**Product**
A ready-built five-inch FPV racing quadcopter, flown through goggles.

**Who needs it**
- Club racers who want to bind a radio and race, and who repair between heats.
- Dealers, who want few different spares on the shelf.

**Use**
- Heats of up to 3 minutes outdoors, in air up to 35 °C, with grass, dust and frequent crashes.
- After a landing on its back it should turn itself over.

**Targets**
- 1,500 a year.
- 300 g without battery.
- Within 300 x 300 mm with the propellers turning, and 90 mm high without battery and loose lead, to fit a race backpack.
- Full thrust of 16 N at each of the four motors. The frame bears this, and the battery's 25 N pull in a full climb.
- Camera angle set by hand, at least from 25 to 55 degrees up.
- A damaged arm is changed at the field with hand tools, without soldering.

**Must fit**
- Class rule: propellers of at most 5.1 inches (129.5 mm).
- Six-cell battery, 22.2 V, 1,400 mAh, 225 g with its strap of 20 x 1.5 mm; XT60 plug.
- Motors on four M3 screws on a 16 mm circle; propellers on an M5 shaft.
- Control boards with M3 holes on a 20 mm square.
- 14 mm analog camera with M2 side screws; 5.8 GHz video; 2.4 GHz control link.

**Cost**
- Factory cost of at most 160 euros, for a shop price near 330 euros.

**The maker**
- A precision machining and moulding shop that also assembles electronics.
- It stocks no carbon-fibre laminate.
- Its plastic walls must be at least 1 mm, apart from tapered edges.

The designer's answer:

**What a heat asks of the airframe**

Four rotors at 16 N lift 64 N. With its battery the craft will weigh about 0.58 kg, so full thrust gives 64 / 0.58 = 110 m/s², gravity included, and the 225 g pack pulls with 25 N, as the brief says. A three-minute heat on 1.4 Ah averages at most 28 A, with short bursts far above that. Crashes exceed every flight load, so I design for quick repair as well as strength.

**Four discs in a square**

I put the motors on a 142 mm square. Propellers 129 mm across then clear their neighbours by about 13 mm, and the swept square is 271 mm. The 300 mm limit would allow a 171 mm square, but the arms would grow from 75 to 95 mm, measured from the outer frame screw. The root moment rises by 27% and the bending doubles, for no gain in thrust.

**Arms that can be replaced**

A one-piece frame saves screws, but one bent corner scraps all of it and means stripping out the electronics. I choose four separate arms, clamped between a main and a bottom plate, each by two M3 screws from below. One shape serves all corners, since turned over it fits the other diagonal. That gives the dealer one spare, and one set-up for 6,000 arms a year serves the cost aim.

The two frame screws lie 12.1 mm apart along the arm. Full thrust presses up with 16 x 74.9 / 12.1 + 16 = 115 N at the outer one and down with 99 N at the inner one. Opposed roots meet on the centre line, and a key fills the space between the front and rear pairs.

**Without carbon: metal or laminate**

Phenolic laminate is light and cheap, but about a tenth as stiff as aluminium, so arms of it would bend ten times as far. The arms are 7075-T6, 6 mm thick and 6 mm wide, with two 3 mm slots to save mass. At the inner slot, 50 mm from the motor, the stress is 16 x 50 / 18 mm³ = 44 MPa, against a yield of 503.

The bottom plate is 2 mm of 7075, because the strap hangs on it. Pulled hard, at 60 N a leg, I estimate 94 MPa at the strap slots; phenolic breaks at about 100. The main plate (3 mm) and the top plate (2 mm) are phenolic. In 7075 the main plate alone would weigh about 10 g more. All are cut from flat sheet with small cutters, so inner corners are rounded.

**Thrust from a direct rotor**

Sixteen newtons through a 129 mm disc need at least 361 W of ideal power, or 0.12 N m at 28,000 rpm. With blade losses I estimate 0.16 N m. A reduction gear would allow a smaller motor, but adds mass and a part to break. I use a direct outrunner with a bought, wound 22 x 7 mm stator of 2,050 rpm/V. It gives 4.66 mN m/A: 0.2 N m at 43 A, and 0.08 N m lasting at 17 A. Hover needs only about 0.014 N m.

A turned 7075 bell carries a steel flux ring and fourteen magnets. The shaft runs in two 684 bearings, 7.5 mm apart between centres. A 200 N sideways knock on the propeller nut bends the 3.99 mm journal to 200 x 16.8 / 6.24 = 538 MPa at the upper bearing's centre, over the 510 allowed, so the drawing must call for a hardened shaft. The magnets clear the stator by 0.2 mm, which calls for ground seats and close bores.

**A propeller inside 5.1 inches**

Three blades use the disc that the rule allows. Polycarbonate takes knocks, and moulding suits 6,000 a year. Each blade weighs about 1.1 g, centred 29 mm out, and pulls with about 275 N at 28,000 rpm, about 12.5 MPa at its root; bending by the thrust has to be added. Diagonal rotors turn alike and neighbours opposite, so the torques cancel. The front blades sweep outward at the nose, away from the lens.

**Boards, current and heat**

There are 25 mm between main and top plate. The speed controller and flight controller share four M3 screws, on silicone grommets. The video transmitter hangs under the top plate, so it comes away with the roof. A third board on the stack would need longer screws and would bury the flight controller's sockets.

The speed controller must carry 68 A lasting and 172 A for 10 s, four times the motors' figures. It loses an estimated 16 W at 68 A. In the propellers' wash that means about 55 K over the air and 15 K more in the transistors, or some 105 °C on a 35 °C day.

Three phase wires lie on each arm under tape. The plug-in leads to camera, transmitter and receiver have 3, 4 and 5 ways and the harness has 8, so none fits another's socket. A 470 µF capacitor sits at the battery leads.

**Camera, antenna and a landing upside down**

Soft TPU cheeks slide over the front standoffs and hold the camera by two screws. Ledges stop it at 20 and 60 degrees. The video antenna leans 45 degrees aft, so it stands upright when the craft flies nose down. A hollow TPU fin rises 37 mm above the roof, 35 mm beyond the shaft ends, so the craft cannot lie flat on its back. TPU guards wrap the motor ends of the arms, with a ring foot below the screw heads. Steel sleeves carry the screws' clamp through the soft floor. All TPU parts are moulded with draft.

**Building and field repair**

Motors are built and balanced aside. Press nuts go into the main plate, then come key, arms, bottom plate and standoffs. Guards and motors follow, then the speed controller, phase wires, flight controller and camera. The roof comes last, with transmitter, receiver and fin; then pads and propellers.

To change an arm, the pilot unwinds the tape and removes four motor screws and two frame screws. The motor stays on its wires. At the rear left an antenna tie is cut as well.

**Check against the brief**

- Mass, 300 g: missed. I estimate about 360 g with wires, partly for the metal arms and bottom plate. No cheap change saves 60 g, so before release I ask the buyer: may 360 g stand, or shall we price bought-in carbon-fibre arms and bottom plates, which would close part of the gap? The model still has the metal ones.
- Size: met, 271 of 300 mm square and 78 of 90 mm from feet to fin.
- Propeller rule: met as drawn, 129.1 of 129.5 mm, if the moulding stays within 0.3 mm.
- Thrust, 16 N a motor: to be tested, and only in bursts, since it needs about 0.16 N m against 0.08 lasting.
- Frame under thrust: met, 44 MPa beside the arm's slot and an estimated 55 at its rounded end, of 503; plates an estimated 27 MPa at most, of phenolic's 100.
- Battery pull, 25 N: the plate bears it, since even 60 N a leg gives an estimated 94 MPa of 503. Sideways, the pack should start to roll at about 34 N; to be tested.
- Camera: met, 20 to 60 degrees for the 25 to 55 asked.
- Arm change without soldering: met.
- Self-righting and the three-minute heat: to be tested.
- Fits for motors, propellers, boards, camera, strap and plug: met, with M3 on a 16 mm circle and a 20 mm square, 5.1 mm hub bore, 14 mm between the cheeks, 22 x 2.2 mm slots and an XT60. Video is 5.8 GHz, control 2.4 GHz.
- Plastic walls, 1 mm: missed at the fin's ears, (8 - 6.2) / 2 = 0.9 mm; they must grow to 8.4 mm across.
- Grass and dust: not shown. The boards need a coating, which the model lacks, and the open motors a dust test.
- Air at 35 °C: to be tested. In still air the speed controller overheats under load, so bench runs need a fan. It must also sense its own temperature and throttle the motors before it can burn, which isn't in the model yet; the threshold has to be tested, and may cost thrust on hot days.
- Volume, 1,500 a year: sheet cutting, turning and moulding suit it.
- Cost, 160 euros: not costed; parts and labour must be priced before release. The single arm shape, phenolic plates and bought stators serve it.

Weak spots remain:

- About 145 N on one motor should break the main plate and bend an arm. The plate is no field repair, so it must be made thicker, to outlast the arm.
- The XT60 is rated at 60 A, below the 68 A lasting figure and far below the bursts. A full pack holds 68 A for only 74 s. The flight controller must therefore cap the lasting current at 60 A and end bursts before the plug overheats, but so far it only watches the current; how long they may last has to be tested. Neither that time nor the speed controller's temperature threshold is set yet.
- At worst, 0.12 mm of eccentricity and 0.05 mm of magnet thickness leave 0.03 mm of air gap. The shaft's flexing must be worked out, and the gap widened if it closes.
- The frame should first ring near 144 Hz, and hover turns the rotors at about 8,400 rpm, or 140 Hz. The arms need a thicker section to part the two, and vibration in hover must be measured early.

design.py (build123d, millimetres) builds the pieces and their assembly, and ends with product, the parts list, where each made piece names the folder of its shop programs. Its other words: bodies: what moves as one, the first standing still; joins: how the copies of a body hold; joints: a tree, each at 0 in the pose drawn; holds_by: the pair that keeps a setting, or hand, or load; stops: copies that meet at the end of a range; cables: drawn only; order: each copy with the way it comes from, and how far; show: about six seconds of the product at work; in_place: wound, tied or threaded where it sits; yearly: how many are made in a year; spec: the ratings, loads, sizes and flows of such a product; drives: what moves each axis; tools: tool points with their payload; balances: it walks, flies, swims or balances; tolerances: datums, sizes and fits that matter, by piece. Part 1 of 2:

FILE: design.py
"""The nose points to -x, the left side is -y."""
from functools import cache
from math import atan2, cos, degrees, hypot, pi, radians, sin, tan

from build123d import *


MOTOR_XY = 71
POST_X, POST_Y = 27.5, 10  # standoffs, on the arms' centre lines
ROOT_X, ROOT_Y = 15, 4  # inner arm screws
STACK = 10  # 20 x 20 board pattern
BOTTOM_T, ARM_T, MAIN_T, POST_H, TOP_T = 2, 6, 3, 25, 2
BOTTOM_Z = 14  # the battery plug hangs this far below the frame
ARM_Z = BOTTOM_Z + BOTTOM_T
MAIN_Z = ARM_Z + ARM_T
DECK_Z = MAIN_Z + MAIN_T
TOP_Z = DECK_Z + POST_H
ROOF_Z = TOP_Z + TOP_T
ARM_W = 6
ARM_ANGLE = degrees(atan2(MOTOR_XY - POST_Y, MOTOR_XY - POST_X))
ARM_LENGTH = hypot(MOTOR_XY - POST_Y, MOTOR_XY - POST_X)
M3_CLEAR, M2_CLEAR, M3_CORE = 3.2, 2.2, 2.5
SHAFT_HOLE = 6.5  # room for the motor's end screw
MOTOR_PAD = [(8.7, 0, 2.5), (14.3, 10.6, 2.4), (10.8, 14.2, 2.4), (-1.2, 8.4, 3), (-6, 9.2, 2.5), (-9.3, 6, 2.5), (-11.5, ARM_W / 2, 3)]
ROOT_FLARE, ROOT_W = 12, 8.6
ARM_ROOT = [(25.7, 0.05, 1.5), (13, 0.05, 1), (10.8, 3.6, 1.5), (10.8, 6.6, 1.5), (22, 10.5, 6)]  # about the frame's centre
ROOT_WINDOW = [(18.8, 2.2, 1.6), (24.6, 2.2, 1.6), (26, 4.6, 1.6), (22.8, 8.4, 1.6), (18.8, 7, 1.6)]  # lightens the root between the plates
ARM_SLOT, ARM_SLOT_PITCH = (12, 3), 15  # two slots lighten the arm under its wire wrap
KEY_EDGE = [(12.9, 0, 1.5), (10.7, 3.6, 1)]
KEY_SLOT = (14, 3)
BOTTOM_EDGE = [(32.5, 0, 0), (32.5, 14.5, 4.5), (18, 15.5, 10), (10, 17.2, 12), (0, 15.3, 25)]
DRIVER_HOLE = 5  # a key reaches the stack screws through the bottom plate
BOTTOM_WINDOW = (12, 3)
STRAP_SLOT, STRAP_Y = (22, 2.2), 5.2  # for a battery strap of 20 x 1.5
MAIN_EDGE = [(41, 0, 0), (41, 9, 7), (35, 15, 7), (22, 17, 12), (11, 20.5, 10), (0, 18, 25), (-11, 20.5, 10), (-22, 16.5, 12), (-33, 15, 5), (-33, 0, 0)]
MAIN_WINDOW = (14, 6, 2.5)
TAIL_SLOT, TAIL_SLOT_AT = (6, 2), (35.3, 5.5)
NUT_SHANK, NUT_SHANK_H, NUT_D, NUT_H, NUT_SEAT = 4.2, 0.9, 6.3, 1.5, 6.6  # M3 press nut, sunk in the plate
ROOT_SEAT_D, ROOT_SEAT, ROOT_NUT_DEPTH = 6, 0.5, 2  # the inner arm screws fill their nuts and end below the deck, clear of the speed controller
TOP_EDGE = [(31.8, 0, 0), (31.8, 6.6, 1.2), (36, 6.6, 1.2), (36, 11.5, 3), (30, 14, 6), (19, 11.8, 25), (8, 15.5, 8), (-5, 12, 25), (-17.3, 15.5, 8), (-24, 14, 8), (-31.5, 14, 4), (-31.5, 0, 0)]
VENT_W = 1.6
TIE_SLOT_L, TIE_SLOT_AT = 9.6, (17.8, 6.1)
VENTS = [[(-4.3, 6.2, 0), (-5.7, 6.2, 1.2), (-5.7, 0, 0)], [(0.4, 6.2, 0), (-2.6, 4, 4), (-2.6, 0, 0)]]
NOSE_VENT_L, NOSE_VENT_AT, NOSE_VENT_ANGLE = 4.4, (-16.3, 3.7), 35
PLATE_CHAMFER = 0.4
POST_D, POST_THREAD, POST_DRILL, POST_CHAMFER = 5, 7, 9.5, 0.1
PAD_T, PAD_X = 2.5, 13  # the pads stand proud of the screw heads and of the strap between them
PAD_EDGE = [(19, 0, 0), (19, 6.7, 1.5), (11, 6.7, 1), (11, 12, 1.5), (0, 12, 1.5), (0, 7.5, 1.5), (5.5, 7.5, 1), (5.5, 0, 0)]

DRAFT = 1
GUARD_WALL, GUARD_FLOOR, GUARD_PLAY, GUARD_END, GUARD_MOUTH = 1.4, 2, 0.05, -10.6, 5.8
GUARD_SEAT_D, GUARD_SEAT = 6.2, 1
LIMITER_D, LIMITER_GRIP = 4.5, 0.1  # steel sleeves carry the motor screws' clamp through the soft floor
SKID_D, SKID_H, SKID_TAPER = 9.4, 3, 0.15  # ring foot that lands ahead of the screw heads
FIN_H = 37
FIN_BASE = [(10.8, 0, 8), (10.4, 6.2, 3), (1.5, 13.8, 3), (-3.4, 13.8, 3), (-4, 0, 20)]
FIN_TIP = [(14.4, 0, 2), (14.3, 1.1, 0.5), (12.5, 1.7, 0.5), (10, 1.7, 0.5), (9.9, 0, 2)]
FIN_HOLLOW = [(0, 3.6, 11.2, 10), (14, 6, 5.8, 9), (27, 8.1, 1.2, 4.6)]  # height, middle, length, width
EAR_D, EAR_H, EAR_FLOOR, EAR_BORE, FIN_ROUND = 8, 3.2, 1.5, 6.2, 0.4
SLEEVE_D, SLEEVE_BORE = 8, POST_D - 0.3
CHEEK_T = 2
CHEEK_EDGE = [(0, 0, 0), (0, POST_H, 0), (-10, POST_H, 6), (-14.5, 22, 10), (-21, 13.5, 1.5), (-16, 10.3, 6), (-12.5, 5.5, 6), (-12.5, 0, 1.5)]
STOP_FLANK, STOP_H = 4, 3.5  # ledges that meet the camera's corners at the ends of its tilt
HOLDER_H, HOLDER_W, HOLDER_BAND, HOLDER_BEVEL, HOLDER_TAIL = 4.7, 12, 5, 33, 13.3
HOLDER_EDGE = [(5, 0, 0), (17.5, 0, 3), (27.8, 10.2, 3), (27.8, 14, 3), (19.5, 22, 3), (15.2, 22, 3), (5, 12.2, 3)]
ANTENNA_AT, ANTENNA_LEAN = (16.7, 11.5), 45  # from the foot of the holder's sleeves
ANTENNA_D, ANTENNA_L, ANTENNA_GRIP, COAX_SLOT = 11, 11.5, 0.6, 1.8

# ---- 2207 motor, heights from the top of the arm
MOTOR_PCD = 16  # 4 x M3
FOOT_H, FOOT_R, FOOT_WAIST = 3.2, 2.7, 4.2
TUBE_D, TUBE_TOP, COLLAR_D, TUBE_BORE = 11, 14, 12, 7.8
BEARING_BORE, BEARING_D, BEARING_W, INNER_RING_D, OUTER_RING_BORE = 4, 9, 4, 5.6, 6  # 684
BEARING_ZS = (2.5, TUBE_TOP - BEARING_W)
BEARING_SEAT = BEARING_D - 0.01  # any tighter would close the raceways
JOURNAL_D = BEARING_BORE - 0.01  # a slip fit, so that the bell comes off by hand and the O-ring preloads the bearings
LEAD_IN = 0.3
GLUE = 0.03
STATOR_D, STATOR_H, STATOR_Z, SLOTS = 22, 7, 5.8, 12
YOKE_D, TOOTH_W, SHOE_T, SLOT_MOUTH = 13.4, 1.6, 0.7, 1.4
COIL_R, COIL_W, COIL_END = (6.9, 9.9), (3.3, 4.7), 1.7
POLES, AIR_GAP, MAGNET_ARC = 14, 0.2, 21
FINGER_W, FINGER_H = 0.9, 1.5  # the bell's fingers space the magnets
PUTTY_T, PUTTY_ARC = 1.2, 50  # its amount and place differ from rotor to rotor
BELL_D, RING_BORE, RING_Z, RING_TOP = 28, 25.6, 5.2, 15.2
RING_TAPER, RING_MOUTH = (0.7, 2), 0.2
SPIGOT_Z = STATOR_Z + STATOR_H - FINGER_H
SPIGOT_BORE, DISH_D, DISH_Z, RIM_Z, RIM_CHAMFER = 24, 14, 16.3, 16.6, 0.6
SEAT_D, SEAT_Z, BELL_TURN = 12, 19, 16
SPOKES, SPOKE_W, SPOKE_SKEW, WINDOW_R, WINDOW_CORNER = 10, 1.2, 26, (6.4, 11.9), 0.8
PROP_SHAFT, PRESS = 5, 0.02  # M5 propeller seat; the bell's seat is ground so much over its bore
SHAFT_END, SHAFT_TOP, THREAD_Z = 1.7, 32, 24.5
SHOULDER_D, SHOULDER_H, FLANGE_D = 5.2, 0.5, 7
HOLLOW_D, HOLLOW_DEPTH = 2.2, 8
END_SCREW, END_CORE, END_THREAD, END_DRILL = 2.5, 2.05, 4.5, 6
ORING_CORD, WASHER_D, WASHER_BORE, WASHER_T = 1, 6, 2.7, 0.5

# ---- 5.1-inch propeller
BLADES, HUB_D, HUB_H, HUB_BORE = 3, 13, 7, 5.1  # for the M5 propeller shaft
HUB_POCKET = (4.4, 1.4, 24, 4.5)  # radius, width, arc, depth; between the blades' roots
CAMBER = 0.045
# Shares of the chord and of the thickness, from the trailing edge to the nose. The outer blade is kept over PC's least wall of 1 mm
AEROFOIL = [(1, 0), (0.93, 0.5), (0.82, 0.88), (0.66, 1), (0.43, 1), (0.2, 0.99), (0.08, 0.85), (0.02, 0.5), (0, 0)]
# radius, leading edge (ahead, high), trailing edge (ahead, high), thickness, and that of the trailing edge. The first three rows blend the root into the hub
BLADE = [(3.5, 5.2, 4.3, -4.6, 2.3, 4.4, 3.2), (6, 5, 4.9, -4.3, 1.9, 3.8, 1.9), (9, 5.3, 5.7, -4.7, 1.3, 2.7, 1.2), (13, 6.2, 6.3, -5.8, 0.9, 2.1, 0.9), (18, 7.1, 6.5, -6.7, 0.8, 1.8, 0.8),
         (26, 7.3, 6.3, -6.7, 1, 1.6, 0.7), (36, 6.8, 5.6, -5.5, 1.3, 1.4, 0.6), (46, 5.8, 4.7, -4.3, 1.5, 1.3, 0.5), (55, 4.8, 3.9, -3.5, 1.7, 1.2, 0.4), (61, 3.8, 3.4, -3.1, 1.8, 1.2, 0.4), (64.5, 1.8, 3, -2.9, 1.9, 1.1, 0.4)]
PROP_NUT_H, PROP_NUT_AF, PROP_NUT_FLANGE = 5.6, 8, 11  # M5 flange nut, for an 8 mm spanner

# ---- Boards
ESC_T, ESC_Z = 2, DECK_Z + 2.4
ESC_EDGE = [(25, 0, 0), (25, 7, 1), (20.5, 7, 1), (20.5, 12, 2), (18.5, 19, 1.5), (15.5, 20.3, 1.5), (8.5, 17, 4), (-8.5, 17, 4), (-15.5, 20.3, 1.5), (-18.5, 19, 1.5), (-20.5, 12, 2), (-20.5, 0, 0)]
PHASE_PADS = [(18.7, 10.4), (18.2, 13.8), (17.1, 17.2)]
PHASE_HOLE, BATTERY_PAD, BATTERY_HOLE, CAP_HOLE = 1.4, (22, 4), 3, (17.8, 2.5)
FC_SIZE, FC_R, FC_T, FC_Z = (27, 30), 3, 1, DECK_Z + 10
GROMMET_D, GROMMET_NECK, GROMMET_TOP, GROMMET_SQUEEZE = 5.6, 4, 1.8, 0.5
STACK_NUT_Z = FC_Z + FC_T + GROMMET_TOP
VTX_X, VTX_T, VTX_HOLES, VTX_GAP, VTX_SPARE_HOLE = -4.8, 1.6, 12.5, 1.5, 3
VTX_EDGE = [(12, 0, 0), (12, 8, 2), (14.5, 10.5, 2), (14.5, 14.5, 2), (10.5, 14.5, 2), (8, 12, 2), (0, 12, 0)]
VTX_Z = TOP_Z - VTX_GAP - VTX_T
SPACER_D = 3.6

# ---- Connectors: JST SH, USB-C and MMCX
JST_PITCH, JST_H, JST_DEPTH, JST_CAVITY, JST_MOUTH_H, JST_GRIP, JST_KEY = 1, 2.9, 4.2, 3, 1.9, 2, 0.3
PLUG_GRIP = 0.03
SET_BACK = 0.8  # from the board's edge to a socket's mouth
# ways, mouth x and y on its board, degrees that it faces from +x, on top (1) or underneath (-1)
ESC_SOCKET = (8, SET_BACK + ESC_EDGE[-1][0], 0, 180, 1)
HARNESS_SOCKET, CAMERA_SOCKET = (8, SET_BACK - FC_SIZE[0] / 2, 0, 180, 1), (3, SET_BACK - FC_SIZE[0] / 2, 0, 180, -1)
RECEIVER_SOCKET, VIDEO_SOCKET = (5, FC_SIZE[0] / 2 - SET_BACK, 0, 0, 1), (4, 0, FC_SIZE[1] / 2 - SET_BACK, 90, 1)  # each lead has its own number of ways, so that none fits another's socket
VTX_SOCKET = (4, 2, -6, 90, -1)
USB_W, USB_H, USB_L, USB_SHELL, USB_DEPTH, USB_TONGUE, USB_Y = 8.94, 3.16, 7.35, 0.3, 6.2, (6.7, 4.5, 0.7), -11.6
MMCX_AT, MMCX_BODY, MMCX_D, MMCX_NOSE, MMCX_BORE, MMCX_DEPTH = (8.8, -4.2), 3.6, 3.4, 5.2, 2.4, 2.6
MMCX_SLEEVE, MMCX_BOOT, COAX_D, CORE_D = 4, 6, 1.13, 0.6  # micro coax and 30 AWG

# ---- Bought units
CAMERA_W, CAMERA_BACK, CAMERA_FRONT, LENS_D, LENS_FRONT = 14, 5, 5, 12, 11  # 14 mm nano camera
CAMERA_THREAD = 4  # M2, in a brass insert on each side
CAMERA_X, CAMERA_Z, CAMERA_TILT, CAMERA_SWING = -34.3, DECK_Z + 14.2, 40, 20  # it is set by hand from 20 to 60 degrees up
RECEIVER_SIZE, RECEIVER_X, TAPE_T = (11, 17, 2.5), 17, 0.5
RECEIVER_Z = TOP_Z - TAPE_T - RECEIVER_SIZE[2] / 2
WHIP_AT, WHIP_SPAN, WHIP_D, WHIP_HUB, WHIP_HUB_D, WHIP_STEM = 24, 50, 0.9, 16, 3.4, 9
WIRE_D, WRAP_FROM, WRAP_L, WRAP_T = 1.6, 23, 30, 0.2
TIE_AT, TIE_W, TIE_T = 29, 2.5, 0.7
CAP_D, CAP_L, CAP_AT, CAP_DROOP, CAP_LEG, LEG_SLEEVE_D = 10, 12.5, (33, DECK_Z + 12.5), 20, 0.6, 1.1
PLUG_W, PLUG_T, PLUG_L, PLUG_COVER, PLUG_PITCH, PLUG_X, PLUG_LEAN = 15.5, 8, 20, 8, 7.2, 53.5, 30  # XT60
PLUG_Z = PLUG_L * cos(radians(PLUG_LEAN)) + PLUG_T / 2 * sin(radians(PLUG_LEAN))
LEAD_D = 4
BUTTON_HEADS = {2: (3.5, 1.2, 1.3), 2.5: (4.7, 1.4, 1.5), 3: (5.7, 1.65, 2)}  # across, high, key

QUARTERS = [(-1, -1), (-1, 1), (1, 1), (1, -1)]  # front left, front right, rear right, rear left
ON_BASE = (Align.CENTER, Align.CENTER, Align.MIN)
UNDER_TOP = (Align.CENTER, Align.CENTER, Align.MAX)


def four(x, y):
    return [(sx * x, sy * y) for sx, sy in QUARTERS]


def polar(r, angle):
    return r * cos(radians(angle)), r * sin(radians(angle))


def both_sides(half):
    """Corners from one end of the x axis to the other, and back on the other side."""
    return half + [(x, -y, r) for x, y, r in reversed(half) if y]


def all_round(quarter):
    return both_sides(quarter + [(-x, y, r) for x, y, r in reversed(quarter) if x])


def outline(corners, plane=Plane.XY):
    """A polygon of corners (x, y, radius)."""
    with BuildSketch(plane, mode=Mode.PRIVATE) as sketch:
        turn = sum(a[0] * b[1] - a[1] * b[0] for a, b in zip(corners, corners[1:] + corners[:1]))
        Polygon(*[(x, y) for x, y, _ in (corners if turn > 0 else corners[::-1])], align=None)
        for x, y, r in corners:
            if r:
                fillet(sketch.vertices().sort_by_distance((x, y, 0))[0], r)
    return sketch.sketch


def section(points):
    """Half the section (radius, height) of a round piece."""
    return outline([(r, z, 0) for r, z in points], Plane.XZ)


def drilled(d, depth, z, way):
    """Half the section of a blind hole that starts at z, with the drill's point."""
    return section([(0, z), (d / 2, z), (d / 2, z + way * depth), (0, z + way * (depth + d / 2 / tan(radians(59))))])


def on_arm(x, y):
    """A place in the frame, seen from the rear right motor with x outward along its arm."""
    spot = Vector(x - MOTOR_XY, y - MOTOR_XY).rotate(Axis.Z, -ARM_ANGLE)
    return spot.X, spot.Y


MOTOR_HOLES = [polar(MOTOR_PCD / 2, 45 + 90 * k) for k in range(4)]
NUT_SEATS = [(four(ROOT_X, ROOT_Y), ROOT_NUT_DEPTH), (four(STACK, STACK), NUT_H)]


# ---- Frame
def make_arm():
    flare = [(ROOT_FLARE - ARM_LENGTH, ARM_W / 2, 15), (ROOT_FLARE / 3 - ARM_LENGTH, ROOT_W / 2, 10)]
    root = [(*on_arm(x, y), r) for x, y, r in reversed(ARM_ROOT)]
    corners = MOTOR_PAD + flare[:1] + root + [(x, -y, r) for x, y, r in reversed(MOTOR_PAD[1:] + flare)]
    with BuildPart() as arm:
        extrude(outline(corners), ARM_T)
        with Locations(*MOTOR_HOLES, on_arm(POST_X, POST_Y), on_arm(ROOT_X, ROOT_Y)):
            Hole(M3_CLEAR / 2)
        Hole(SHAFT_HOLE / 2)
        with BuildSketch():
            add(outline([(*on_arm(x, y), r) for x, y, r in ROOT_WINDOW]))
            with Locations((-WRAP_FROM - WRAP_L / 2, 0)):
                with GridLocations(ARM_SLOT_PITCH, 0, 2, 1):
                    SlotOverall(*ARM_SLOT)
        extrude(amount=ARM_T, mode=Mode.SUBTRACT)
    return arm.part


def make_root_key():
    with BuildPart() as key:
        extrude(outline(all_round(KEY_EDGE)), ARM_T)
        with BuildSketch():
            SlotOverall(*KEY_SLOT)
        extrude(amount=ARM_T, mode=Mode.SUBTRACT)
    return key.part


def make_bottom_plate():
    """It lies with its underside up."""
    with BuildPart() as plate:
        extrude(outline(all_round(BOTTOM_EDGE)), BOTTOM_T)
        with BuildSketch():
            with Locations((0, STRAP_Y), (0, -STRAP_Y)):
                SlotOverall(*STRAP_SLOT)
            with Locations((0, STACK), (0, -STACK)):
                SlotOverall(*BOTTOM_WINDOW)
        extrude(amount=BOTTOM_T, mode=Mode.SUBTRACT)
        with Locations(*four(POST_X, POST_Y)):
            Hole(M3_CLEAR / 2)
        with Locations(*[(x, y, BOTTOM_T) for x, y in four(ROOT_X, ROOT_Y)]):
            CounterBoreHole(M3_CLEAR / 2, ROOT_SEAT_D / 2, ROOT_SEAT)
        with Locations(*four(STACK, STACK)):
            Hole(DRIVER_HOLE / 2)
    return plate.part


def make_main_plate():
    with BuildPart() as plate:
        extrude(outline(both_sides(MAIN_EDGE)), MAIN_T)
        chamfer(plate.edges().group_by(Axis.Z)[-1], PLATE_CHAMFER)
        with BuildSketch():
            RectangleRounded(*MAIN_WINDOW)
            with Locations(*[(TAIL_SLOT_AT[0], side * TAIL_SLOT_AT[1]) for side in (-1, 1)]):
                SlotOverall(*TAIL_SLOT)
        extrude(amount=MAIN_T, mode=Mode.SUBTRACT)
        with Locations(*four(POST_X, POST_Y)):
            Hole(M3_CLEAR / 2)
        for places, depth in NUT_SEATS:
            with Locations(*[(x, y, MAIN_T) for x, y in places]):
                CounterBoreHole(NUT_SHANK / 2, NUT_SEAT / 2, depth)
    return plate.part


def vent(half):
    """A bent slot along corners (x, y, radius) that are mirrored about the centre line."""
    (x0, y0, _), (x1, y1, r), _ = half
    with BuildSketch(mode=Mode.PRIVATE) as slot:
        with BuildLine():
            FilletPolyline((x0, y0), (x1, y1), (x1, -y1), (x0, -y0), radius=r)
            offset(amount=VENT_W / 2)
        make_face()
    return slot.sketch


def make_top_plate():
    with BuildPart() as plate:
        extrude(outline(both_sides(TOP_EDGE)), TOP_T)
        chamfer(plate.edges().group_by(Axis.Z)[-1], PLATE_CHAMFER)
        with BuildSketch():
            for side in (-1, 1):
                with Locations((TIE_SLOT_AT[0], side * TIE_SLOT_AT[1])):
                    SlotOverall(TIE_SLOT_L, VENT_W)
                with Locations((NOSE_VENT_AT[0], side * NOSE_VENT_AT[1])):
                    SlotOverall(NOSE_VENT_L, VENT_W, rotation=-side * NOSE_VENT_ANGLE)
        extrude(amount=TOP_T, mode=Mode.SUBTRACT)
        for half in VENTS:
            extrude(vent(half), TOP_T, dir=(0, 0, 1), mode=Mode.SUBTRACT)
        with Locations(*four(POST_X, POST_Y)):
            Hole(M3_CLEAR / 2)
        with Locations(*[(VTX_X + x, y) for x, y in four(VTX_HOLES, VTX_HOLES) + four(STACK, STACK)]):
            Hole(M2_CLEAR / 2)
    return plate.part


def make_standoff():
    with BuildPart() as post:
        Cylinder(POST_D / 2, POST_H, align=ON_BASE)
        chamfer(post.edges().filter_by(GeomType.CIRCLE), POST_CHAMFER)
        for z, way in ((0, 1), (POST_H, -1)):
            revolve(drilled(M3_CORE, POST_DRILL, z, way), Axis.Z, mode=Mode.SUBTRACT)
            with Locations((0, 0, z + way * POST_THREAD / 2)):
                Cylinder(3 / 2, POST_THREAD, mode=Mode.SUBTRACT)
    return post.part


def make_battery_pad():
    with BuildPart() as pad:
        extrude(outline(both_sides(PAD_EDGE)), PAD_T)
    return pad.part


# ---- Soft parts
def pad_outline(grow, z):
    """The arm's motor pad, grown all round."""
    with BuildSketch(Plane.XY.offset(z), mode=Mode.PRIVATE) as sketch:
        add(outline(both_sides(MOTOR_PAD[:-1] + [(GUARD_END - 1, GUARD_MOUTH / 2, 1)])))
        offset(amount=grow)
    return sketch.sketch


def make_motor_guard():
    height = GUARD_FLOOR + ARM_T
    lean = tan(radians(DRAFT))
    with BuildPart() as guard:
        loft([pad_outline(GUARD_WALL + 0.1 - height * lean, 0), pad_outline(GUARD_WALL + 0.1, height)], ruled=True)
        loft([pad_outline(GUARD_PLAY, GUARD_FLOOR), pad_outline(GUARD_PLAY + ARM_T * lean, height)], ruled=True, mode=Mode.SUBTRACT)
        with BuildSketch(Plane.XY.offset(GUARD_FLOOR)):
            with Locations((GUARD_END, 0)):
                Rectangle(2 * GUARD_MOUTH, 2 * GUARD_MOUTH)
        extrude(amount=ARM_T, taper=-DRAFT, mode=Mode.SUBTRACT)
        with Locations((GUARD_END - GUARD_MOUTH, 0)):
            Box(2 * GUARD_MOUTH, 2 * GUARD_MOUTH, GUARD_FLOOR, align=ON_BASE, mode=Mode.SUBTRACT)
        with Locations(*[Location((x, y, 0), (180, 0, 0)) for x, y in MOTOR_HOLES]):
            CounterBoreHole((LIMITER_D - LIMITER_GRIP) / 2, GUARD_SEAT_D / 2, GUARD_SEAT, GUARD_FLOOR)
        Hole(SHAFT_HOLE / 2)
        revolve(section([(SHAFT_HOLE / 2, 0), (SKID_D / 2, 0), (SKID_D / 2 - SKID_TAPER, -SKID_H), (SHAFT_HOLE / 2 + SKID_TAPER, -SKID_H)]), Axis.Z)
    return guard.part


def make_screw_sleeve():
    return ring(M3_CLEAR, LIMITER_D, GUARD_FLOOR - GUARD_SEAT)


def fin_hollow():
    with BuildPart(mode=Mode.PRIVATE) as hollow:
        for z, x, length, width in FIN_HOLLOW:
            with BuildSketch(Plane.XY.offset(z)):
                with Locations((x, 0)):
                    RectangleRounded(length, width, length / 3)
        loft(ruled=True)
    return hollow.part


def fin_scoop(side):
    """The way of a screw's head and key down the fin's flank."""
    with BuildPart(mode=Mode.PRIVATE) as scoop:
        with Locations((0, side * POST_Y, EAR_FLOOR)):
            Cone(EAR_BORE / 2, EAR_BORE / 2 + 2 * FIN_H * tan(radians(DRAFT)), 2 * FIN_H, align=ON_BASE)
    return scoop.part


def make_fin():
    with BuildPart() as fin:
        with BuildSketch():
            SlotCenterToCenter(2 * POST_Y, EAR_D, rotation=90)
        extrude(amount=EAR_H)
        fillet(fin.edges().group_by(Axis.Z)[-1], 2 * FIN_ROUND)
        loft([outline(both_sides(FIN_BASE)), outline(both_sides(FIN_TIP), Plane.XY.offset(FIN_H))], ruled=True)
        fillet(fin.edges().group_by(Axis.Z)[-1], FIN_ROUND)
        add(fin_hollow(), mode=Mode.SUBTRACT)
        for side in (-1, 1):
            add(fin_scoop(side), mode=Mode.SUBTRACT)
        with Locations((0, POST_Y, EAR_FLOOR), (0, -POST_Y, EAR_FLOOR)):
            Cylinder(M3_CLEAR / 2, EAR_FLOOR, align=UNDER_TOP, mode=Mode.SUBTRACT)
    return fin.part


def sleeve_bore(height, past=0):
    """Half the section of a sleeve's bore, which grips the standoff at mid height."""
    mouth = SLEEVE_BORE / 2 + (height / 2 + past) * tan(radians(DRAFT / 2))
    return section([(0, -past), (mouth, -past), (SLEEVE_BORE / 2, height / 2), (mouth, height + past), (0, height + past)])


CHEEK_IN = POST_Y - CAMERA_W / 2
PIVOT = (CAMERA_X + POST_X, CAMERA_Z - DECK_Z)


def ridge_outline():
    """Its flanks meet the camera's top at both ends of the tilt; the sleeve and the top plate back it."""
    ridge = Vector(PIVOT) + Vector(polar(CAMERA_W / 2 / cos(radians(CAMERA_SWING)), 90 - CAMERA_TILT))
    back, front = ridge + Vector(polar(STOP_FLANK, CAMERA_SWING - CAMERA_TILT)), ridge - Vector(polar(STOP_FLANK, -CAMERA_SWING - CAMERA_TILT))
    return [(ridge.X, ridge.Y, 0.5), (back.X, back.Y, 0.5), (back.X, POST_H, 0), (front.X, POST_H, 0), (front.X, front.Y, 0.5)]


def heel_outline():
    """It meets the foot of the camera's back at the lowest tilt; the sleeve backs it."""
    low, high = (Vector(PIVOT) + Vector(CAMERA_BACK, up - CAMERA_W / 2 - 0.5).rotate(Axis.Z, CAMERA_SWING - CAMERA_TILT) for up in (0, STOP_FLANK))
    return [(low.X, low.Y, 0.5), (0, low.Y, 0.5), (0, high.Y, 0.5), (high.X, high.Y, 0.5)]


def make_left_cheek():
    inner = Plane.XZ.offset(-CHEEK_IN)
    with BuildPart() as cheek:
        with BuildSketch(inner):
            with Locations((0, POST_H / 2)):
                Rectangle(SLEEVE_D + 0.1, POST_H)
        extrude(amount=CHEEK_IN + SLEEVE_D / 2, taper=DRAFT)
        with BuildSketch():
            Circle(SLEEVE_D / 2)
            Rectangle(2 * SLEEVE_D, CHEEK_IN, align=(Align.CENTER, Align.MIN))
        extrude(amount=POST_H, mode=Mode.INTERSECT)
        extrude(outline(CHEEK_EDGE, inner), CHEEK_T, taper=DRAFT)
        revolve(sleeve_bore(POST_H), Axis.Z, mode=Mode.SUBTRACT)
        with BuildSketch(inner):
            with Locations(PIVOT):
                Circle(M2_CLEAR / 2)
        extrude(amount=CHEEK_T, mode=Mode.SUBTRACT)
        for ledge in (ridge_outline(), heel_outline()):
            extrude(outline(ledge, inner), -STOP_H, taper=DRAFT)
    return cheek.part


def make_right_cheek():
    with BuildPart() as cheek:
        add(mirror(make_left_cheek(), Plane.XZ, mode=Mode.PRIVATE))
    return cheek.part


ANTENNA_PLANE = Plane((ANTENNA_AT[0], 0, ANTENNA_AT[1]), x_dir=(cos(radians(ANTENNA_LEAN)), 0, sin(radians(ANTENNA_LEAN))), z_dir=(0, -1, 0))


def coax_slot():
    """The antenna's cable is laid in from the right side."""
    with BuildPart(mode=Mode.PRIVATE) as slot:
        with BuildSketch(ANTENNA_PLANE.offset(COAX_SLOT / 2)):
            Rectangle(2 * ANTENNA_L, COAX_SLOT, align=(Align.MAX, Align.CENTER))
        extrude(amount=-HOLDER_W, taper=-DRAFT)
    return slot.part


def make_antenna_holder():
    with BuildPart() as holder:
        with BuildSketch(Plane.XZ):
            with Locations((0, HOLDER_H / 2)):
                Rectangle(SLEEVE_D + 0.3, HOLDER_H)
        extrude(amount=POST_Y + SLEEVE_D / 2, taper=DRAFT)
        with BuildSketch():
            with Locations((0, -POST_Y)):
                Circle(SLEEVE_D / 2)
            Rectangle(2 * SLEEVE_D, POST_Y, align=(Align.CENTER, Align.MAX))
        extrude(amount=HOLDER_H, mode=Mode.INTERSECT)
        add(revolve(sleeve_bore(HOLDER_H), Axis.Z, mode=Mode.PRIVATE).moved(Pos(0, -POST_Y)), mode=Mode.SUBTRACT)
        with BuildSketch(Plane.XZ):
            Rectangle(HOLDER_TAIL, HOLDER_H, align=Align.MIN)
        extrude(amount=HOLDER_W / 2, taper=DRAFT)
        band = extrude(outline(HOLDER_EDGE, Plane.XZ), HOLDER_BAND / 2, taper=DRAFT, mode=Mode.PRIVATE)
        add(band)
        extrude(band.faces().sort_by(Axis.Y)[0], (HOLDER_W - HOLDER_BAND) / 2, taper=HOLDER_BEVEL)
        with BuildSketch(ANTENNA_PLANE):
            Rectangle(ANTENNA_L - ANTENNA_GRIP, ANTENNA_D - ANTENNA_GRIP)
        extrude(amount=HOLDER_W / 2, taper=-DRAFT, mode=Mode.SUBTRACT)
        mirror(about=Plane.XZ)
        add(coax_slot(), mode=Mode.SUBTRACT)
    return holder.part


# ---- Motor
BASE_SECTION = [(BEARING_SEAT / 2 + LEAD_IN, 0), (MOTOR_PCD / 2 + FOOT_R + 0.2, 0), (MOTOR_PCD / 2 + FOOT_R + 0.2, FOOT_H), (COLLAR_D / 2, FOOT_H), (COLLAR_D / 2, STATOR_Z), (TUBE_D / 2, STATOR_Z),
                (TUBE_D / 2, TUBE_TOP - LEAD_IN), (TUBE_D / 2 - LEAD_IN, TUBE_TOP), (BEARING_SEAT / 2 + LEAD_IN, TUBE_TOP), (BEARING_SEAT / 2, TUBE_TOP - LEAD_IN), (BEARING_SEAT / 2, BEARING_ZS[1]), (TUBE_BORE / 2, BEARING_ZS[1]),
                (TUBE_BORE / 2, BEARING_ZS[0] + BEARING_W), (BEARING_SEAT / 2, BEARING_ZS[0] + BEARING_W), (BEARING_SEAT / 2, LEAD_IN)]


def feet_outline():
    """Four feet, each round its screw."""
    with BuildSketch(mode=Mode.PRIVATE) as feet:
        Circle(COLLAR_D / 2 + 0.2)
        for angle in (45, -45):
            SlotCenterToCenter(MOTOR_PCD, 2 * FOOT_R, rotation=angle)
        fillet([v for v in feet.vertices() if hypot(v.X, v.Y) < MOTOR_PCD / 2], FOOT_WAIST / 2 - 0.5)
    return feet.sketch


def make_motor_base():
    with BuildPart() as base:
        revolve(section(BASE_SECTION), Axis.Z)
        extrude(feet_outline(), TUBE_TOP, mode=Mode.INTERSECT)
        with Locations(*MOTOR_HOLES):
            Hole(3 / 2)
    return base.part


def stator_outline():
    with BuildSketch(mode=Mode.PRIVATE) as sheet:
        Circle(STATOR_D / 2)
        Circle(STATOR_D / 2 - SHOE_T, mode=Mode.SUBTRACT)
        with PolarLocations(STATOR_D / 2, SLOTS, 180 / SLOTS):
            Rectangle(4 * SHOE_T, SLOT_MOUTH, mode=Mode.SUBTRACT)
        with PolarLocations(0, SLOTS):
            Rectangle(STATOR_D / 2 - SHOE_T / 2, TOOTH_W, align=(Align.MIN, Align.CENTER))
        Circle(YOKE_D / 2)
        Circle((TUBE_D + GLUE) / 2, mode=Mode.SUBTRACT)
    return sheet.sketch


def make_stator_core():
    with BuildPart() as core:
        extrude(stator_outline(), STATOR_H)
    return core.part


def make_stator_winding():
    with BuildPart(mode=Mode.PRIVATE) as coil:
        for r, width in zip(COIL_R, COIL_W):
            with BuildSketch(Plane.YZ.offset(r)):
                with Locations((0, STATOR_H / 2)):
                    RectangleRounded(width, STATOR_H + 2 * COIL_END, COIL_END - 0.2)
        loft(ruled=True)
        Box(STATOR_D, TOOTH_W, STATOR_H, align=ON_BASE, mode=Mode.SUBTRACT)
    with BuildPart() as winding:
        with PolarLocations(0, SLOTS):
            add(coil.part)
        revolve(section([(COIL_R[0] + 0.3, -1.2), (COIL_R[0] + 1.1, -1.2), (COIL_R[0] + 1.1, -0.4), (COIL_R[0] + 0.3, -0.4)]), Axis.Z)  # the links from coil to coil
    return winding.part


def ring(bore, d, height):
    with BuildPart() as part:
        Cylinder(d / 2, height, align=ON_BASE)
        Hole(bore / 2)
    return part.part


def make_bearing_inner():
    return ring(BEARING_BORE, INNER_RING_D, BEARING_W)


def make_bearing_outer():
    return ring(OUTER_RING_BORE, BEARING_D, BEARING_W)


RING_SECTION = [(RING_BORE / 2 + RING_MOUTH, RING_Z), (BELL_D / 2 - RING_TAPER[0], RING_Z), (BELL_D / 2, RING_Z + RING_TAPER[1]), (BELL_D / 2, RING_TOP), (RING_BORE / 2 + LEAD_IN, RING_TOP),
                (RING_BORE / 2, RING_TOP - LEAD_IN), (RING_BORE / 2, RING_Z + RING_MOUTH)]


def make_flux_ring():
    with BuildPart() as flux:
        revolve(section(RING_SECTION), Axis.Z)
    return flux.part


def make_magnet():
    inside, outside = STATOR_D / 2 + AIR_GAP, (RING_BORE - GLUE) / 2
    with BuildPart() as magnet:
        revolve(section([(inside, 0), (outside, 0), (outside, STATOR_H), (inside, STATOR_H)]), Axis.Z, MAGNET_ARC)
    return magnet.part


def make_balancing_putty():
    inside, outside = RING_BORE / 2 - PUTTY_T, (RING_BORE - GLUE) / 2
    with BuildPart() as putty:
        revolve(section([(inside, RING_Z), (outside, RING_Z), (outside, STATOR_Z), (inside, STATOR_Z)]), Axis.Z, PUTTY_ARC)
    return putty.part


SPIGOT_D = RING_BORE - GLUE
BELL_SECTION = [(PROP_SHAFT / 2 + LEAD_IN, DISH_Z), (DISH_D / 2, DISH_Z), (SPIGOT_BORE / 2, RING_TOP), (SPIGOT_BORE / 2, SPIGOT_Z), (SPIGOT_D / 2 - LEAD_IN, SPIGOT_Z), (SPIGOT_D / 2, SPIGOT_Z + LEAD_IN), (SPIGOT_D / 2, RING_TOP),
                (BELL_D / 2, RING_TOP), (BELL_D / 2, RIM_Z - RIM_CHAMFER), (BELL_D / 2 - RIM_CHAMFER, RIM_Z), (SEAT_D / 2, SEAT_Z), (PROP_SHAFT / 2, SEAT_Z), (PROP_SHAFT / 2, DISH_Z + LEAD_IN)]


def bell_windows():
    """The openings between the skewed spokes."""
    hub, rim = Vector(polar(WINDOW_R[0], SPOKE_SKEW)), Vector(WINDOW_R[1], 0)
    with BuildSketch(mode=Mode.PRIVATE) as windows:
        Circle(WINDOW_R[1])
        Circle(WINDOW_R[0], mode=Mode.SUBTRACT)
        with PolarLocations(0, SPOKES):
            with Locations((hub + rim) / 2):
                Rectangle((rim - hub).length + 2 * SPOKE_W, SPOKE_W, rotation=degrees(atan2((rim - hub).Y, (rim - hub).X)), mode=Mode.SUBTRACT)
        fillet(windows.vertices(), WINDOW_CORNER)
    return windows.sketch


def make_bell():
    with BuildPart() as bell:
        revolve(section(BELL_SECTION), Axis.Z)
        with BuildSketch(Plane.XY.offset(SPIGOT_Z)):
            Circle(BELL_D / 2)
            with PolarLocations(SPIGOT_D / 2, POLES, 180 / POLES):
                Rectangle(SPIGOT_D - SPIGOT_BORE + 0.4, FINGER_W, mode=Mode.SUBTRACT)
        extrude(amount=FINGER_H, mode=Mode.SUBTRACT)
        extrude(bell_windows(), SEAT_Z, mode=Mode.SUBTRACT)
    return bell.part


SHAFT_LOWER = [(JOURNAL_D / 2 - LEAD_IN, SHAFT_END), (JOURNAL_D / 2, SHAFT_END + LEAD_IN), (JOURNAL_D / 2, TUBE_TOP), (SHOULDER_D / 2, TUBE_TOP), (SHOULDER_D / 2, TUBE_TOP + SHOULDER_H), (FLANGE_D / 2, TUBE_TOP + SHOULDER_H)]
SHAFT_UPPER = [(FLANGE_D / 2, DISH_Z), ((PROP_SHAFT + PRESS) / 2, DISH_Z), ((PROP_SHAFT + PRESS) / 2, SEAT_Z - LEAD_IN), (PROP_SHAFT / 2, SEAT_Z), (PROP_SHAFT / 2, SHAFT_TOP - 0.5), (PROP_SHAFT / 2 - 0.5, SHAFT_TOP)]


def make_motor_shaft():
    with BuildPart() as shaft:
        revolve(section([(0, SHAFT_END), *SHAFT_LOWER, *SHAFT_UPPER, (0, SHAFT_TOP)]), Axis.Z)
        revolve(drilled(HOLLOW_D, HOLLOW_DEPTH, SHAFT_TOP, -1), Axis.Z, mode=Mode.SUBTRACT)
        revolve(drilled(END_CORE, END_DRILL, SHAFT_END, 1), Axis.Z, mode=Mode.SUBTRACT)
        with Locations((0, 0, SHAFT_END)):
            Cylinder(END_SCREW / 2, END_THREAD, align=ON_BASE, mode=Mode.SUBTRACT)
    return shaft.part


def make_shaft_o_ring():
    with BuildPart() as o_ring:
        Torus((BEARING_BORE + ORING_CORD) / 2, ORING_CORD / 2)
    return o_ring.part


def make_shaft_washer():
    return ring(WASHER_BORE, WASHER_D, WASHER_T)


# ---- Propellers
def blade_line(row, share, hand):
    """Points from the trailing edge to the round nose: share 1 is the top face, -1 the underside, 0 the camber line."""
    r, lead, lead_z, trail, trail_z, thick, edge = row
    points = []
    for back, full in AEROFOIL:
        half = (full * thick + (1 - full) * back * edge) / 2
        points.append((r, hand * (lead + back * (trail - lead)), lead_z + back * (trail_z - lead_z) + CAMBER * (lead - trail) * 4 * back * (1 - back) + share * half))
    return points


def propeller(hand):
    """hand 1 turns anticlockwise seen from above, -1 clockwise."""
    with BuildPart(mode=Mode.PRIVATE) as blade:
        aerofoils = []
        for row in BLADE:
            points = blade_line(row, 1, hand) + blade_line(row, -1, hand)[-2::-1]
            with BuildLine(mode=Mode.PRIVATE) as aerofoil:
                add(Edge.make_spline([Vector(p) for p in points], parameters=list(range(len(points)))))
                Line(points[-1], points[0])
            aerofoils.append(Face(aerofoil.wire()))
        loft(aerofoils)
    radius, width, arc, depth = HUB_POCKET
    with BuildPart() as prop:
        Cone(HUB_D / 2 + HUB_H * tan(radians(0.6 * DRAFT)), HUB_D / 2, HUB_H, align=ON_BASE)
        with PolarLocations(0, BLADES):
            add(blade.part)
        Hole(HUB_BORE / 2)
        with BuildSketch():
            with PolarLocations(0, BLADES, 180 / BLADES):
                SlotArc(Edge.make_circle(radius, start_angle=-arc / 2, end_angle=arc / 2), width)
        extrude(amount=depth, taper=DRAFT, mode=Mode.SUBTRACT)
    return prop.part


def make_propeller_ccw():
    return propeller(1)


def make_propeller_cw():
    return propeller(-1)


def make_propeller_nut():
    with BuildPart() as nut:
        with BuildSketch():
            RegularPolygon(PROP_NUT_AF / 2, 6, major_radius=False, rotation=30)
        extrude(amount=PROP_NUT_H)
        Cone(PROP_NUT_AF, PROP_NUT_AF / 2 - 0.1, PROP_NUT_H - 1.6, align=ON_BASE, mode=Mode.INTERSECT)
        revolve(section([(0, 0), (PROP_NUT_FLANGE / 2, 0), (PROP_NUT_FLANGE / 2, 0.6), (PROP_NUT_AF / 2 - 0.1, 1.3), (PROP_NUT_AF / 2 - 0.1, PROP_NUT_H), (0, PROP_NUT_H)]), Axis.Z)
        fillet(nut.edges().group_by(Axis.Z)[-1], 0.7)
        Hole(PROP_SHAFT / 2)
    return nut.part


# ---- Boards
def make_speed_controller():
    with BuildPart() as board:
        extrude(outline(both_sides(ESC_EDGE)), ESC_T)
        with Locations(*four(STACK, STACK)):
            Hole(GROMMET_NECK / 2)
        with Locations(*[place for pad in PHASE_PADS for place in four(*pad)]):
            Hole(PHASE_HOLE / 2)
        for (x, y), d in ((BATTERY_PAD, BATTERY_HOLE), (CAP_HOLE, CAP_LEG + 0.2)):
            with Locations((x, y), (x, -y)):
                Hole(d / 2)
    return board.part


def make_flight_controller():
    with BuildPart() as board:
        with BuildSketch():
            RectangleRounded(*FC_SIZE, FC_R)
        extrude(amount=FC_T)
        with Locations(*four(STACK, STACK)):
            Hole(GROMMET_NECK / 2)
    return board.part


def make_video_transmitter():
    with BuildPart() as board:
        extrude(outline(all_round(VTX_EDGE)), VTX_T)
        with Locations(*four(VTX_HOLES, VTX_HOLES)):
            Hole(M2_CLEAR / 2)
        with Locations(*four(STACK, STACK)):
            Hole(VTX_SPARE_HOLE / 2)
    return board.part


def grommet(below, board, above):
    """The origin is on its board's underside. The outer end is drawn free: the stack's nut squeezes it."""
    with BuildPart() as part:
        with Locations((0, 0, -below)):
            Cylinder(GROMMET_D / 2, below + board + above, align=ON_BASE)
        chamfer(part.edges().filter_by(GeomType.CIRCLE), 0.4)
        revolve(section([(GROMMET_NECK / 2, 0), (GROMMET_D, 0), (GROMMET_D, board), (GROMMET_NECK / 2, board)]), Axis.Z, mode=Mode.SUBTRACT)
        Hole(3 / 2)
    return part.part


HALF_GAP = (FC_Z - ESC_Z - ESC_T) / 2


def make_lower_grommet():
    return grommet(ESC_Z - DECK_Z + GROMMET_SQUEEZE, ESC_T, HALF_GAP)


def make_upper_grommet():
    return grommet(HALF_GAP, FC_T, GROMMET_TOP + GROMMET_SQUEEZE)


def make_spacer():
    return ring(M2_CLEAR, SPACER_D, VTX_GAP)


# ---- Connectors. Each lies on its board at z = 0 with its mouth toward +x; contacts and legs are left off
def jst_nose(ways, tight=0):
    """The section that plug and socket share, with the rib that keys them."""
    with BuildSketch(Plane.YZ, mode=Mode.PRIVATE) as nose:
        with Locations((0, JST_H / 2)):
            Rectangle((ways + 1) * JST_PITCH + tight, JST_MOUTH_H + tight)
        with Locations((ways * JST_PITCH / 2, (JST_H + JST_MOUTH_H) / 2)):
            Rectangle(2 * JST_KEY, 2 * JST_KEY)
    return nose.sketch


def jst_socket(ways):
    with BuildPart() as socket:
        Box(JST_DEPTH, (ways + 2) * JST_PITCH, JST_H, align=(Align.MAX, Align.CENTER, Align.MIN))
        extrude(jst_nose(ways), -JST_CAVITY, mode=Mode.SUBTRACT)
    return socket.part


def jst_plug(ways):
    with BuildPart() as plug:
        extrude(jst_nose(ways, PLUG_GRIP), -JST_CAVITY)
        with BuildSketch(Plane.YZ):
            with Locations((0, JST_H / 2)):
                RectangleRounded((ways + 1) * JST_PITCH, JST_H - 0.3, 0.2)
        extrude(amount=JST_GRIP)
        with BuildSketch(Plane.YZ.offset(JST_GRIP)):
            with Locations((0, JST_H / 2)):
                with GridLocations(JST_PITCH, 0, ways, 1):
                    Circle(CORE_D / 2 + 0.1)
        extrude(amount=-JST_GRIP / 2, mode=Mode.SUBTRACT)
    return plug.part


def make_harness_socket():
    return jst_socket(8)


def make_harness_plug():
    return jst_plug(8)


def make_signal_socket():
    return jst_socket(4)


def make_transmitter_socket():
    return jst_socket(4)


def make_signal_plug():
    return jst_plug(4)


def make_receiver_socket():
    return jst_socket(5)


def make_receiver_plug():
    return jst_plug(5)


def make_camera_socket():
    return jst_socket(3)


def make_camera_plug():
    return jst_plug(3)


def usb_outline(shrink, x):
    with BuildSketch(Plane.YZ.offset(x), mode=Mode.PRIVATE) as sketch:
        with Locations((0, USB_H / 2)):
            SlotOverall(USB_W - 2 * shrink, USB_H - 2 * shrink)
    return sketch.sketch


def make_usb_shell():
    with BuildPart() as shell:
        extrude(usb_outline(0, -USB_L / 2), USB_L)
        extrude(usb_outline(USB_SHELL, -USB_L / 2), USB_L, mode=Mode.SUBTRACT)
    return shell.part


def make_usb_tongue():
    width, length, thickness = USB_TONGUE
    with BuildPart() as tongue:
        extrude(usb_outline(USB_SHELL, -USB_L / 2), USB_L - USB_DEPTH)
        with Locations((USB_L / 2 - USB_DEPTH, 0, USB_H / 2)):
            Box(length, width, thickness, align=(Align.MIN, Align.CENTER, Align.CENTER))
    return tongue.part


def on_mmcx_axis(x):
    return Plane((x, 0, MMCX_BODY / 2), x_dir=(0, 1, 0), z_dir=(1, 0, 0))


def make_mmcx_socket():
    with BuildPart() as socket:
        Box(MMCX_BODY, MMCX_BODY, MMCX_BODY, align=ON_BASE)
        with Locations(on_mmcx_axis(MMCX_NOSE)):
            Cylinder(MMCX_D / 2, MMCX_NOSE, align=UNDER_TOP)
            Cylinder(MMCX_BORE / 2, MMCX_DEPTH, align=UNDER_TOP, mode=Mode.SUBTRACT)
    return socket.part


def make_mmcx_plug():
    with BuildPart() as plug:
        with Locations(on_mmcx_axis(MMCX_NOSE)):
            Cylinder((MMCX_BORE + PLUG_GRIP) / 2, MMCX_DEPTH, align=UNDER_TOP)
            Cylinder(MMCX_D / 2, MMCX_SLEEVE, align=ON_BASE)
    return plug.part


def make_mmcx_boot():
    with BuildPart() as boot:
        with Locations(on_mmcx_axis(MMCX_NOSE + MMCX_SLEEVE)):
            Cone(MMCX_D / 2, COAX_D, MMCX_BOOT, align=ON_BASE)
            Cylinder(COAX_D / 2 + 0.05, MMCX_BOOT, align=ON_BASE, mode=Mode.SUBTRACT)
    return boot.part


# ---- Bought units
def make_camera():
    """Looks along -x; the origin is on its pivot."""
    with BuildPart() as camera:
        with BuildSketch(Plane.YZ.offset(CAMERA_BACK)):
            RectangleRounded(CAMERA_W, CAMERA_W, 0.8)
        extrude(amount=-CAMERA_BACK - CAMERA_FRONT)
        barrel = [(-CAMERA_FRONT, 0), (-CAMERA_FRONT, 4.5), (4 - LENS_FRONT, 4.5), (3 - LENS_FRONT, LENS_D / 2), (0.4 - LENS_FRONT, LENS_D / 2), (-LENS_FRONT, LENS_D / 2 - 0.4), (-LENS_FRONT, 4), (0.8 - LENS_FRONT, 3), (0.3 - LENS_FRONT, 0)]
        revolve(outline([(x, r, 0) for x, r in barrel]), Axis.X)
        with Locations(*[Location((0, side * CAMERA_W / 2, 0), (-90 * side, 0, 0)) for side in (-1, 1)]):
            Cylinder(2 / 2, CAMERA_THREAD, align=UNDER_TOP, mode=Mode.SUBTRACT)
    return camera.part


def make_video_antenna():
    with BuildPart() as antenna:
        Cylinder(ANTENNA_D / 2, ANTENNA_L, rotation=(0, 90, 0))
        fillet(antenna.edges().filter_by(GeomType.CIRCLE), 0.8)
    return antenna.part


def make_receiver():
    with BuildPart() as receiver:
        Box(*RECEIVER_SIZE, align=UNDER_TOP)
        fillet(receiver.edges().filter_by(Axis.Y), 1)
    return receiver.part


def make_receiver_tape():
    with BuildPart() as tape:
        Box(RECEIVER_SIZE[0] - 2, RECEIVER_SIZE[1] - 2, TAPE_T, align=UNDER_TOP)
    return tape.part

def make_receiver_antenna():
    with BuildPart() as antenna:
        Cylinder(WHIP_D / 2, WHIP_SPAN, rotation=(90, 0, 0))
        Cylinder(WHIP_HUB_D / 2 - 0.2, WHIP_HUB, rotation=(90, 0, 0))
        with Locations((2 - WHIP_STEM / 2, 0)):
            Cylinder(WHIP_HUB_D / 2, WHIP_STEM + 4, rotation=(0, 90, 0))
    return antenna.part


def bundle(grow, below=0):
    """The section round an arm with its three wires; below: how far an antenna stem hangs under it."""
    half = [(WHIP_HUB_D / 4, -below)] if below else []
    half += [(ARM_W / 2, 0), (ARM_W / 2, ARM_T), (1.4 * WIRE_D, ARM_T + WIRE_D)]
    with BuildSketch(Plane.YZ, mode=Mode.PRIVATE) as sketch:
        add(outline([(y, z, 0) for y, z in half] + [(-y, z, 0) for y, z in reversed(half)]))
        if grow:
            offset(amount=grow)
    return sketch.sketch


def make_wire_wrap():
    with BuildPart() as wrap:
        extrude(bundle(WRAP_T), -WRAP_L)
        extrude(bundle(0), -WRAP_L, mode=Mode.SUBTRACT)
    return wrap.part


def make_cable_tie():
    with BuildPart() as tie:
        extrude(bundle(WRAP_T + TIE_T, WHIP_HUB_D), TIE_W / 2, both=True)
        with Locations((0, ARM_W / 2 + 2, ARM_T / 2)):
            Box(TIE_W + 1.5, 3, 4)
        extrude(bundle(WRAP_T, WHIP_HUB_D), TIE_W, both=True, mode=Mode.SUBTRACT)
    return tie.part


CAN = Plane((CAP_AT[0] - CAP_HOLE[0], 0, CAP_AT[1] - ESC_Z - ESC_T), x_dir=(0, 1, 0), z_dir=(cos(radians(CAP_DROOP)), 0, -sin(radians(CAP_DROOP))))


def capacitor_leg(d, into_can, end_z, bore=0):
    """Round stock along a leg as it is bent down to the speed controller; the origin is on the board's top, in its hole."""
    with BuildPart(mode=Mode.PRIVATE) as leg:
        with BuildLine() as way:
            FilletPolyline(CAN.origin + CAN.z_dir * into_can, CAN.origin - CAN.z_dir * 3, (0, 0, 5.5), (0, 0, end_z), radius=1.5)
        with BuildSketch(Plane(way.line @ 0, z_dir=way.line % 0)):
            Circle(d / 2)
            if bore:
                Circle(bore / 2, mode=Mode.SUBTRACT)
        sweep()
    return leg.part


def make_capacitor():
    r = CAP_D / 2
    wall = [(0, 0, 0), (r, 0, 0.5), (r, 1.8, 0.3), (r - 0.5, 2.5, 0.3), (r, 3.2, 0.3), (r, CAP_L, 0.6), (0, CAP_L, 0)]
    with BuildPart() as capacitor:
        revolve(outline(wall, Plane(CAN.origin, x_dir=CAN.x_dir, z_dir=-CAN.y_dir)), Axis(CAN.origin, CAN.z_dir))
        with Locations((0, CAP_HOLE[1]), (0, -CAP_HOLE[1])):
            add(capacitor_leg(CAP_LEG, 1, -ESC_T - 0.4))
    return capacitor.part


def make_leg_sleeve():
    return capacitor_leg(LEG_SLEEVE_D, 0, 0.8, CAP_LEG)  # keeps the legs from shorting the battery


def plug_outline(grow, z):
    w, t = PLUG_W / 2 + grow, PLUG_T / 2 + grow
    return outline([(t, -w, 0.5), (t, w - 2.5, 0.5), (t - 2.5, w, 0.5), (2.5 - t, w, 0.5), (-t, w - 2.5, 0.5), (-t, -w, 0.5)], Plane.XY.offset(z))


PLUG_POLES = [(0, side * PLUG_PITCH / 2) for side in (-1, 1)]


def make_battery_plug():
    """Points down; the origin is where the leads enter its cover."""
    with BuildPart() as plug:
        extrude(plug_outline(0, -PLUG_COVER), PLUG_COVER - PLUG_L)
        extrude(plug_outline(-0.9, -PLUG_L), 8, mode=Mode.SUBTRACT)
        with Locations(*PLUG_POLES):
            Hole(3.5 / 2)
    return plug.part


def make_plug_cover():
    with BuildPart() as cover:
        loft([plug_outline(0, -PLUG_COVER), plug_outline(0, -3), plug_outline(-0.8, 0)], ruled=True)
        with Locations(*PLUG_POLES):
            Hole(LEAD_D / 2 + 0.1)
    return cover.part


def make_plug_pin():
    with BuildPart() as pin:
        revolve(section([(0, 1 - PLUG_L), (1.2, 1 - PLUG_L), (1.75, 1.6 - PLUG_L), (1.75, -PLUG_COVER), (LEAD_D / 2, -PLUG_COVER), (LEAD_D / 2, -3), (0, -3)]), Axis.Z)
    return pin.part


# ---- Fasteners
@cache
def button_screw(d, length):
    across, high, key = BUTTON_HEADS[d]
    with BuildPart() as screw:
        with BuildSketch(Plane.XZ):
            with BuildLine():
                Polyline((0.23 * across, high), (0, high), (0, -length), (0.38 * d, -length), (d / 2, 0.12 * d - length), (d / 2, 0), (across / 2, 0), (across / 2, 0.15 * high))
                RadiusArc((across / 2, 0.15 * high), (0.23 * across, high), -0.55 * across)
            make_face()
        revolve(axis=Axis.Z)
        with BuildSketch(Plane.XY.offset(high)):
            RegularPolygon(key / 2, 6, major_radius=False)
        extrude(amount=-0.65 * high, mode=Mode.SUBTRACT)
    return screw.part


def lock_nut(d, flats, height, collar):
    with BuildPart() as nut:
        with BuildSketch():
            RegularPolygon(flats / 2, 6, major_radius=False)
        extrude(amount=height)
        with Locations((0, 0, height)):
            Cylinder(0.47 * flats, collar, align=ON_BASE)
        fillet(nut.edges().group_by(Axis.Z)[-1], collar / 3)
        Hole(d / 2)
    return nut.part


def make_press_nut():
    with BuildPart() as nut:
        Cylinder(NUT_D / 2, NUT_H, align=ON_BASE)
        Cylinder(NUT_SHANK / 2, NUT_SHANK_H, align=UNDER_TOP)
        Hole(3 / 2)
    return nut.part


# ---- Places
def at_motor(quarter, z=0):
    """On a motor's axis, z above the arm's top, with x outward along the arm."""
    sx, sy = quarter
    return Location((sx * MOTOR_XY, sy * MOTOR_XY, MAIN_Z + z), (0, 0, degrees(atan2(sy * sin(radians(ARM_ANGLE)), sx * cos(radians(ARM_ANGLE))))))


def at_rotor(quarter, z=0, angle=0):
    return Location((quarter[0] * MOTOR_XY, quarter[1] * MOTOR_XY, MAIN_Z + z), (0, 0, angle))


def at_socket(board, thickness, socket):
    _, x, y, facing, up = socket
    return board * Pos(x, y, thickness * (up > 0)) * Rot(0, 0, facing) * Rot(180 * (up < 0), 0, 0)


FLIP = Rot(180, 0, 0)
ESC_PLACE, FC_PLACE, VTX_PLACE = Pos(0, 0, ESC_Z), Pos(0, 0, FC_Z), Pos(VTX_X, 0, VTX_Z)
HARNESS_ENDS = [at_socket(ESC_PLACE, ESC_T, ESC_SOCKET), at_socket(FC_PLACE, FC_T, HARNESS_SOCKET)]
SIGNAL_ENDS = [at_socket(FC_PLACE, FC_T, VIDEO_SOCKET), at_socket(VTX_PLACE, VTX_T, VTX_SOCKET)]
CAMERA_END, RECEIVER_END = at_socket(FC_PLACE, FC_T, CAMERA_SOCKET), at_socket(FC_PLACE, FC_T, RECEIVER_SOCKET)
USB_PLACE, MMCX_PLACE = FC_PLACE * Location((0, USB_Y, FC_T), (0, 0, -90)), VTX_PLACE * Pos(*MMCX_AT) * FLIP
CCW, CW = QUARTERS[0::2], QUARTERS[1::2]
MAGNET_ANGLES = [BELL_TURN - MAGNET_ARC / 2 + 360 * k / POLES for k in range(POLES)]
HOLDER_PLACE = Pos(POST_X, 0, TOP_Z - HOLDER_H)
CAMERA_PLACE = Location((CAMERA_X, 0, CAMERA_Z), (0, CAMERA_TILT, 0))
PLUG_PLACE = Location((PLUG_X, 0, PLUG_Z), (0, -PLUG_LEAN, 0))
WHIP_PLACE = at_motor(QUARTERS[3], -ARM_T - WRAP_T - WHIP_HUB_D / 2) * Pos(-WHIP_AT, 0)
VTX_SCREWS = [(VTX_X + x, y) for x, y in four(VTX_HOLES, VTX_HOLES)]

if __name__ == "__main__":
    arm, standoff, guard, wrap = make_arm(), make_standoff(), make_motor_guard(), make_wire_wrap()
    base, core, winding, inner, outer = make_motor_base(), make_stator_core(), make_stator_winding(), make_bearing_inner(), make_bearing_outer()
    bell, flux_ring, magnet, shaft = make_bell(), make_flux_ring(), make_magnet(), make_motor_shaft()
    putty, screw_sleeve = make_balancing_putty(), make_screw_sleeve()
    o_ring, washer, prop_nut, ccw, cw = make_shaft_o_ring(), make_shaft_washer(), make_propeller_nut(), make_propeller_ccw(), make_propeller_cw()
    press_nut, lower_grommet, upper_grommet, spacer, pin = make_press_nut(), make_lower_grommet(), make_upper_grommet(), make_spacer(), make_plug_pin()
    stack_nut, small_nut = lock_nut(3, 5.5, 2.4, 1.6), lock_nut(2, 4, 1.6, 0.6)
    assembly = Compound(children=[
        Pos(0, 0, MAIN_Z) * make_main_plate(),  # Main plate-1
        Pos(0, 0, ARM_Z) * FLIP * make_bottom_plate(),  # Bottom plate-1
        Pos(0, 0, TOP_Z) * make_top_plate(),  # Top plate-1
        *[(at_motor(q, -ARM_T) if q in CCW else at_motor(q) * FLIP) * arm for q in QUARTERS],  # Arm
        Pos(0, 0, ARM_Z) * make_root_key(),  # Root key-1
        *[Pos(x, y, DECK_Z) * standoff for x, y in four(POST_X, POST_Y)],  # Standoff
        *[Pos(x, y, DECK_Z - depth) * press_nut for places, depth in NUT_SEATS for x, y in places],  # Press nut
        *[Pos(x, y, BOTTOM_Z) * FLIP * button_screw(3, 16) for x, y in four(POST_X, POST_Y)],  # Arm screw, thread lock
        *[Pos(x, y, BOTTOM_Z + ROOT_SEAT) * FLIP * button_screw(3, 10) for x, y in four(ROOT_X, ROOT_Y)],  # Root screw, thread lock
        *[Pos(x, y, MAIN_Z) * FLIP * button_screw(3, 20) for x, y in four(STACK, STACK)],  # Stack screw, thread lock
        *[Pos(x, y, ROOF_Z + EAR_FLOOR * (x < 0)) * button_screw(3, 8) for x, y in four(POST_X, POST_Y)],  # Top screw, thread lock
        *[Location((side * PAD_X, 0, BOTTOM_Z - PAD_T), (0, 0, 90 - 90 * side)) * make_battery_pad() for side in (-1, 1)],  # Battery pad
        *[at_motor(q, -ARM_T - GUARD_FLOOR) * guard for q in QUARTERS],  # Motor guard
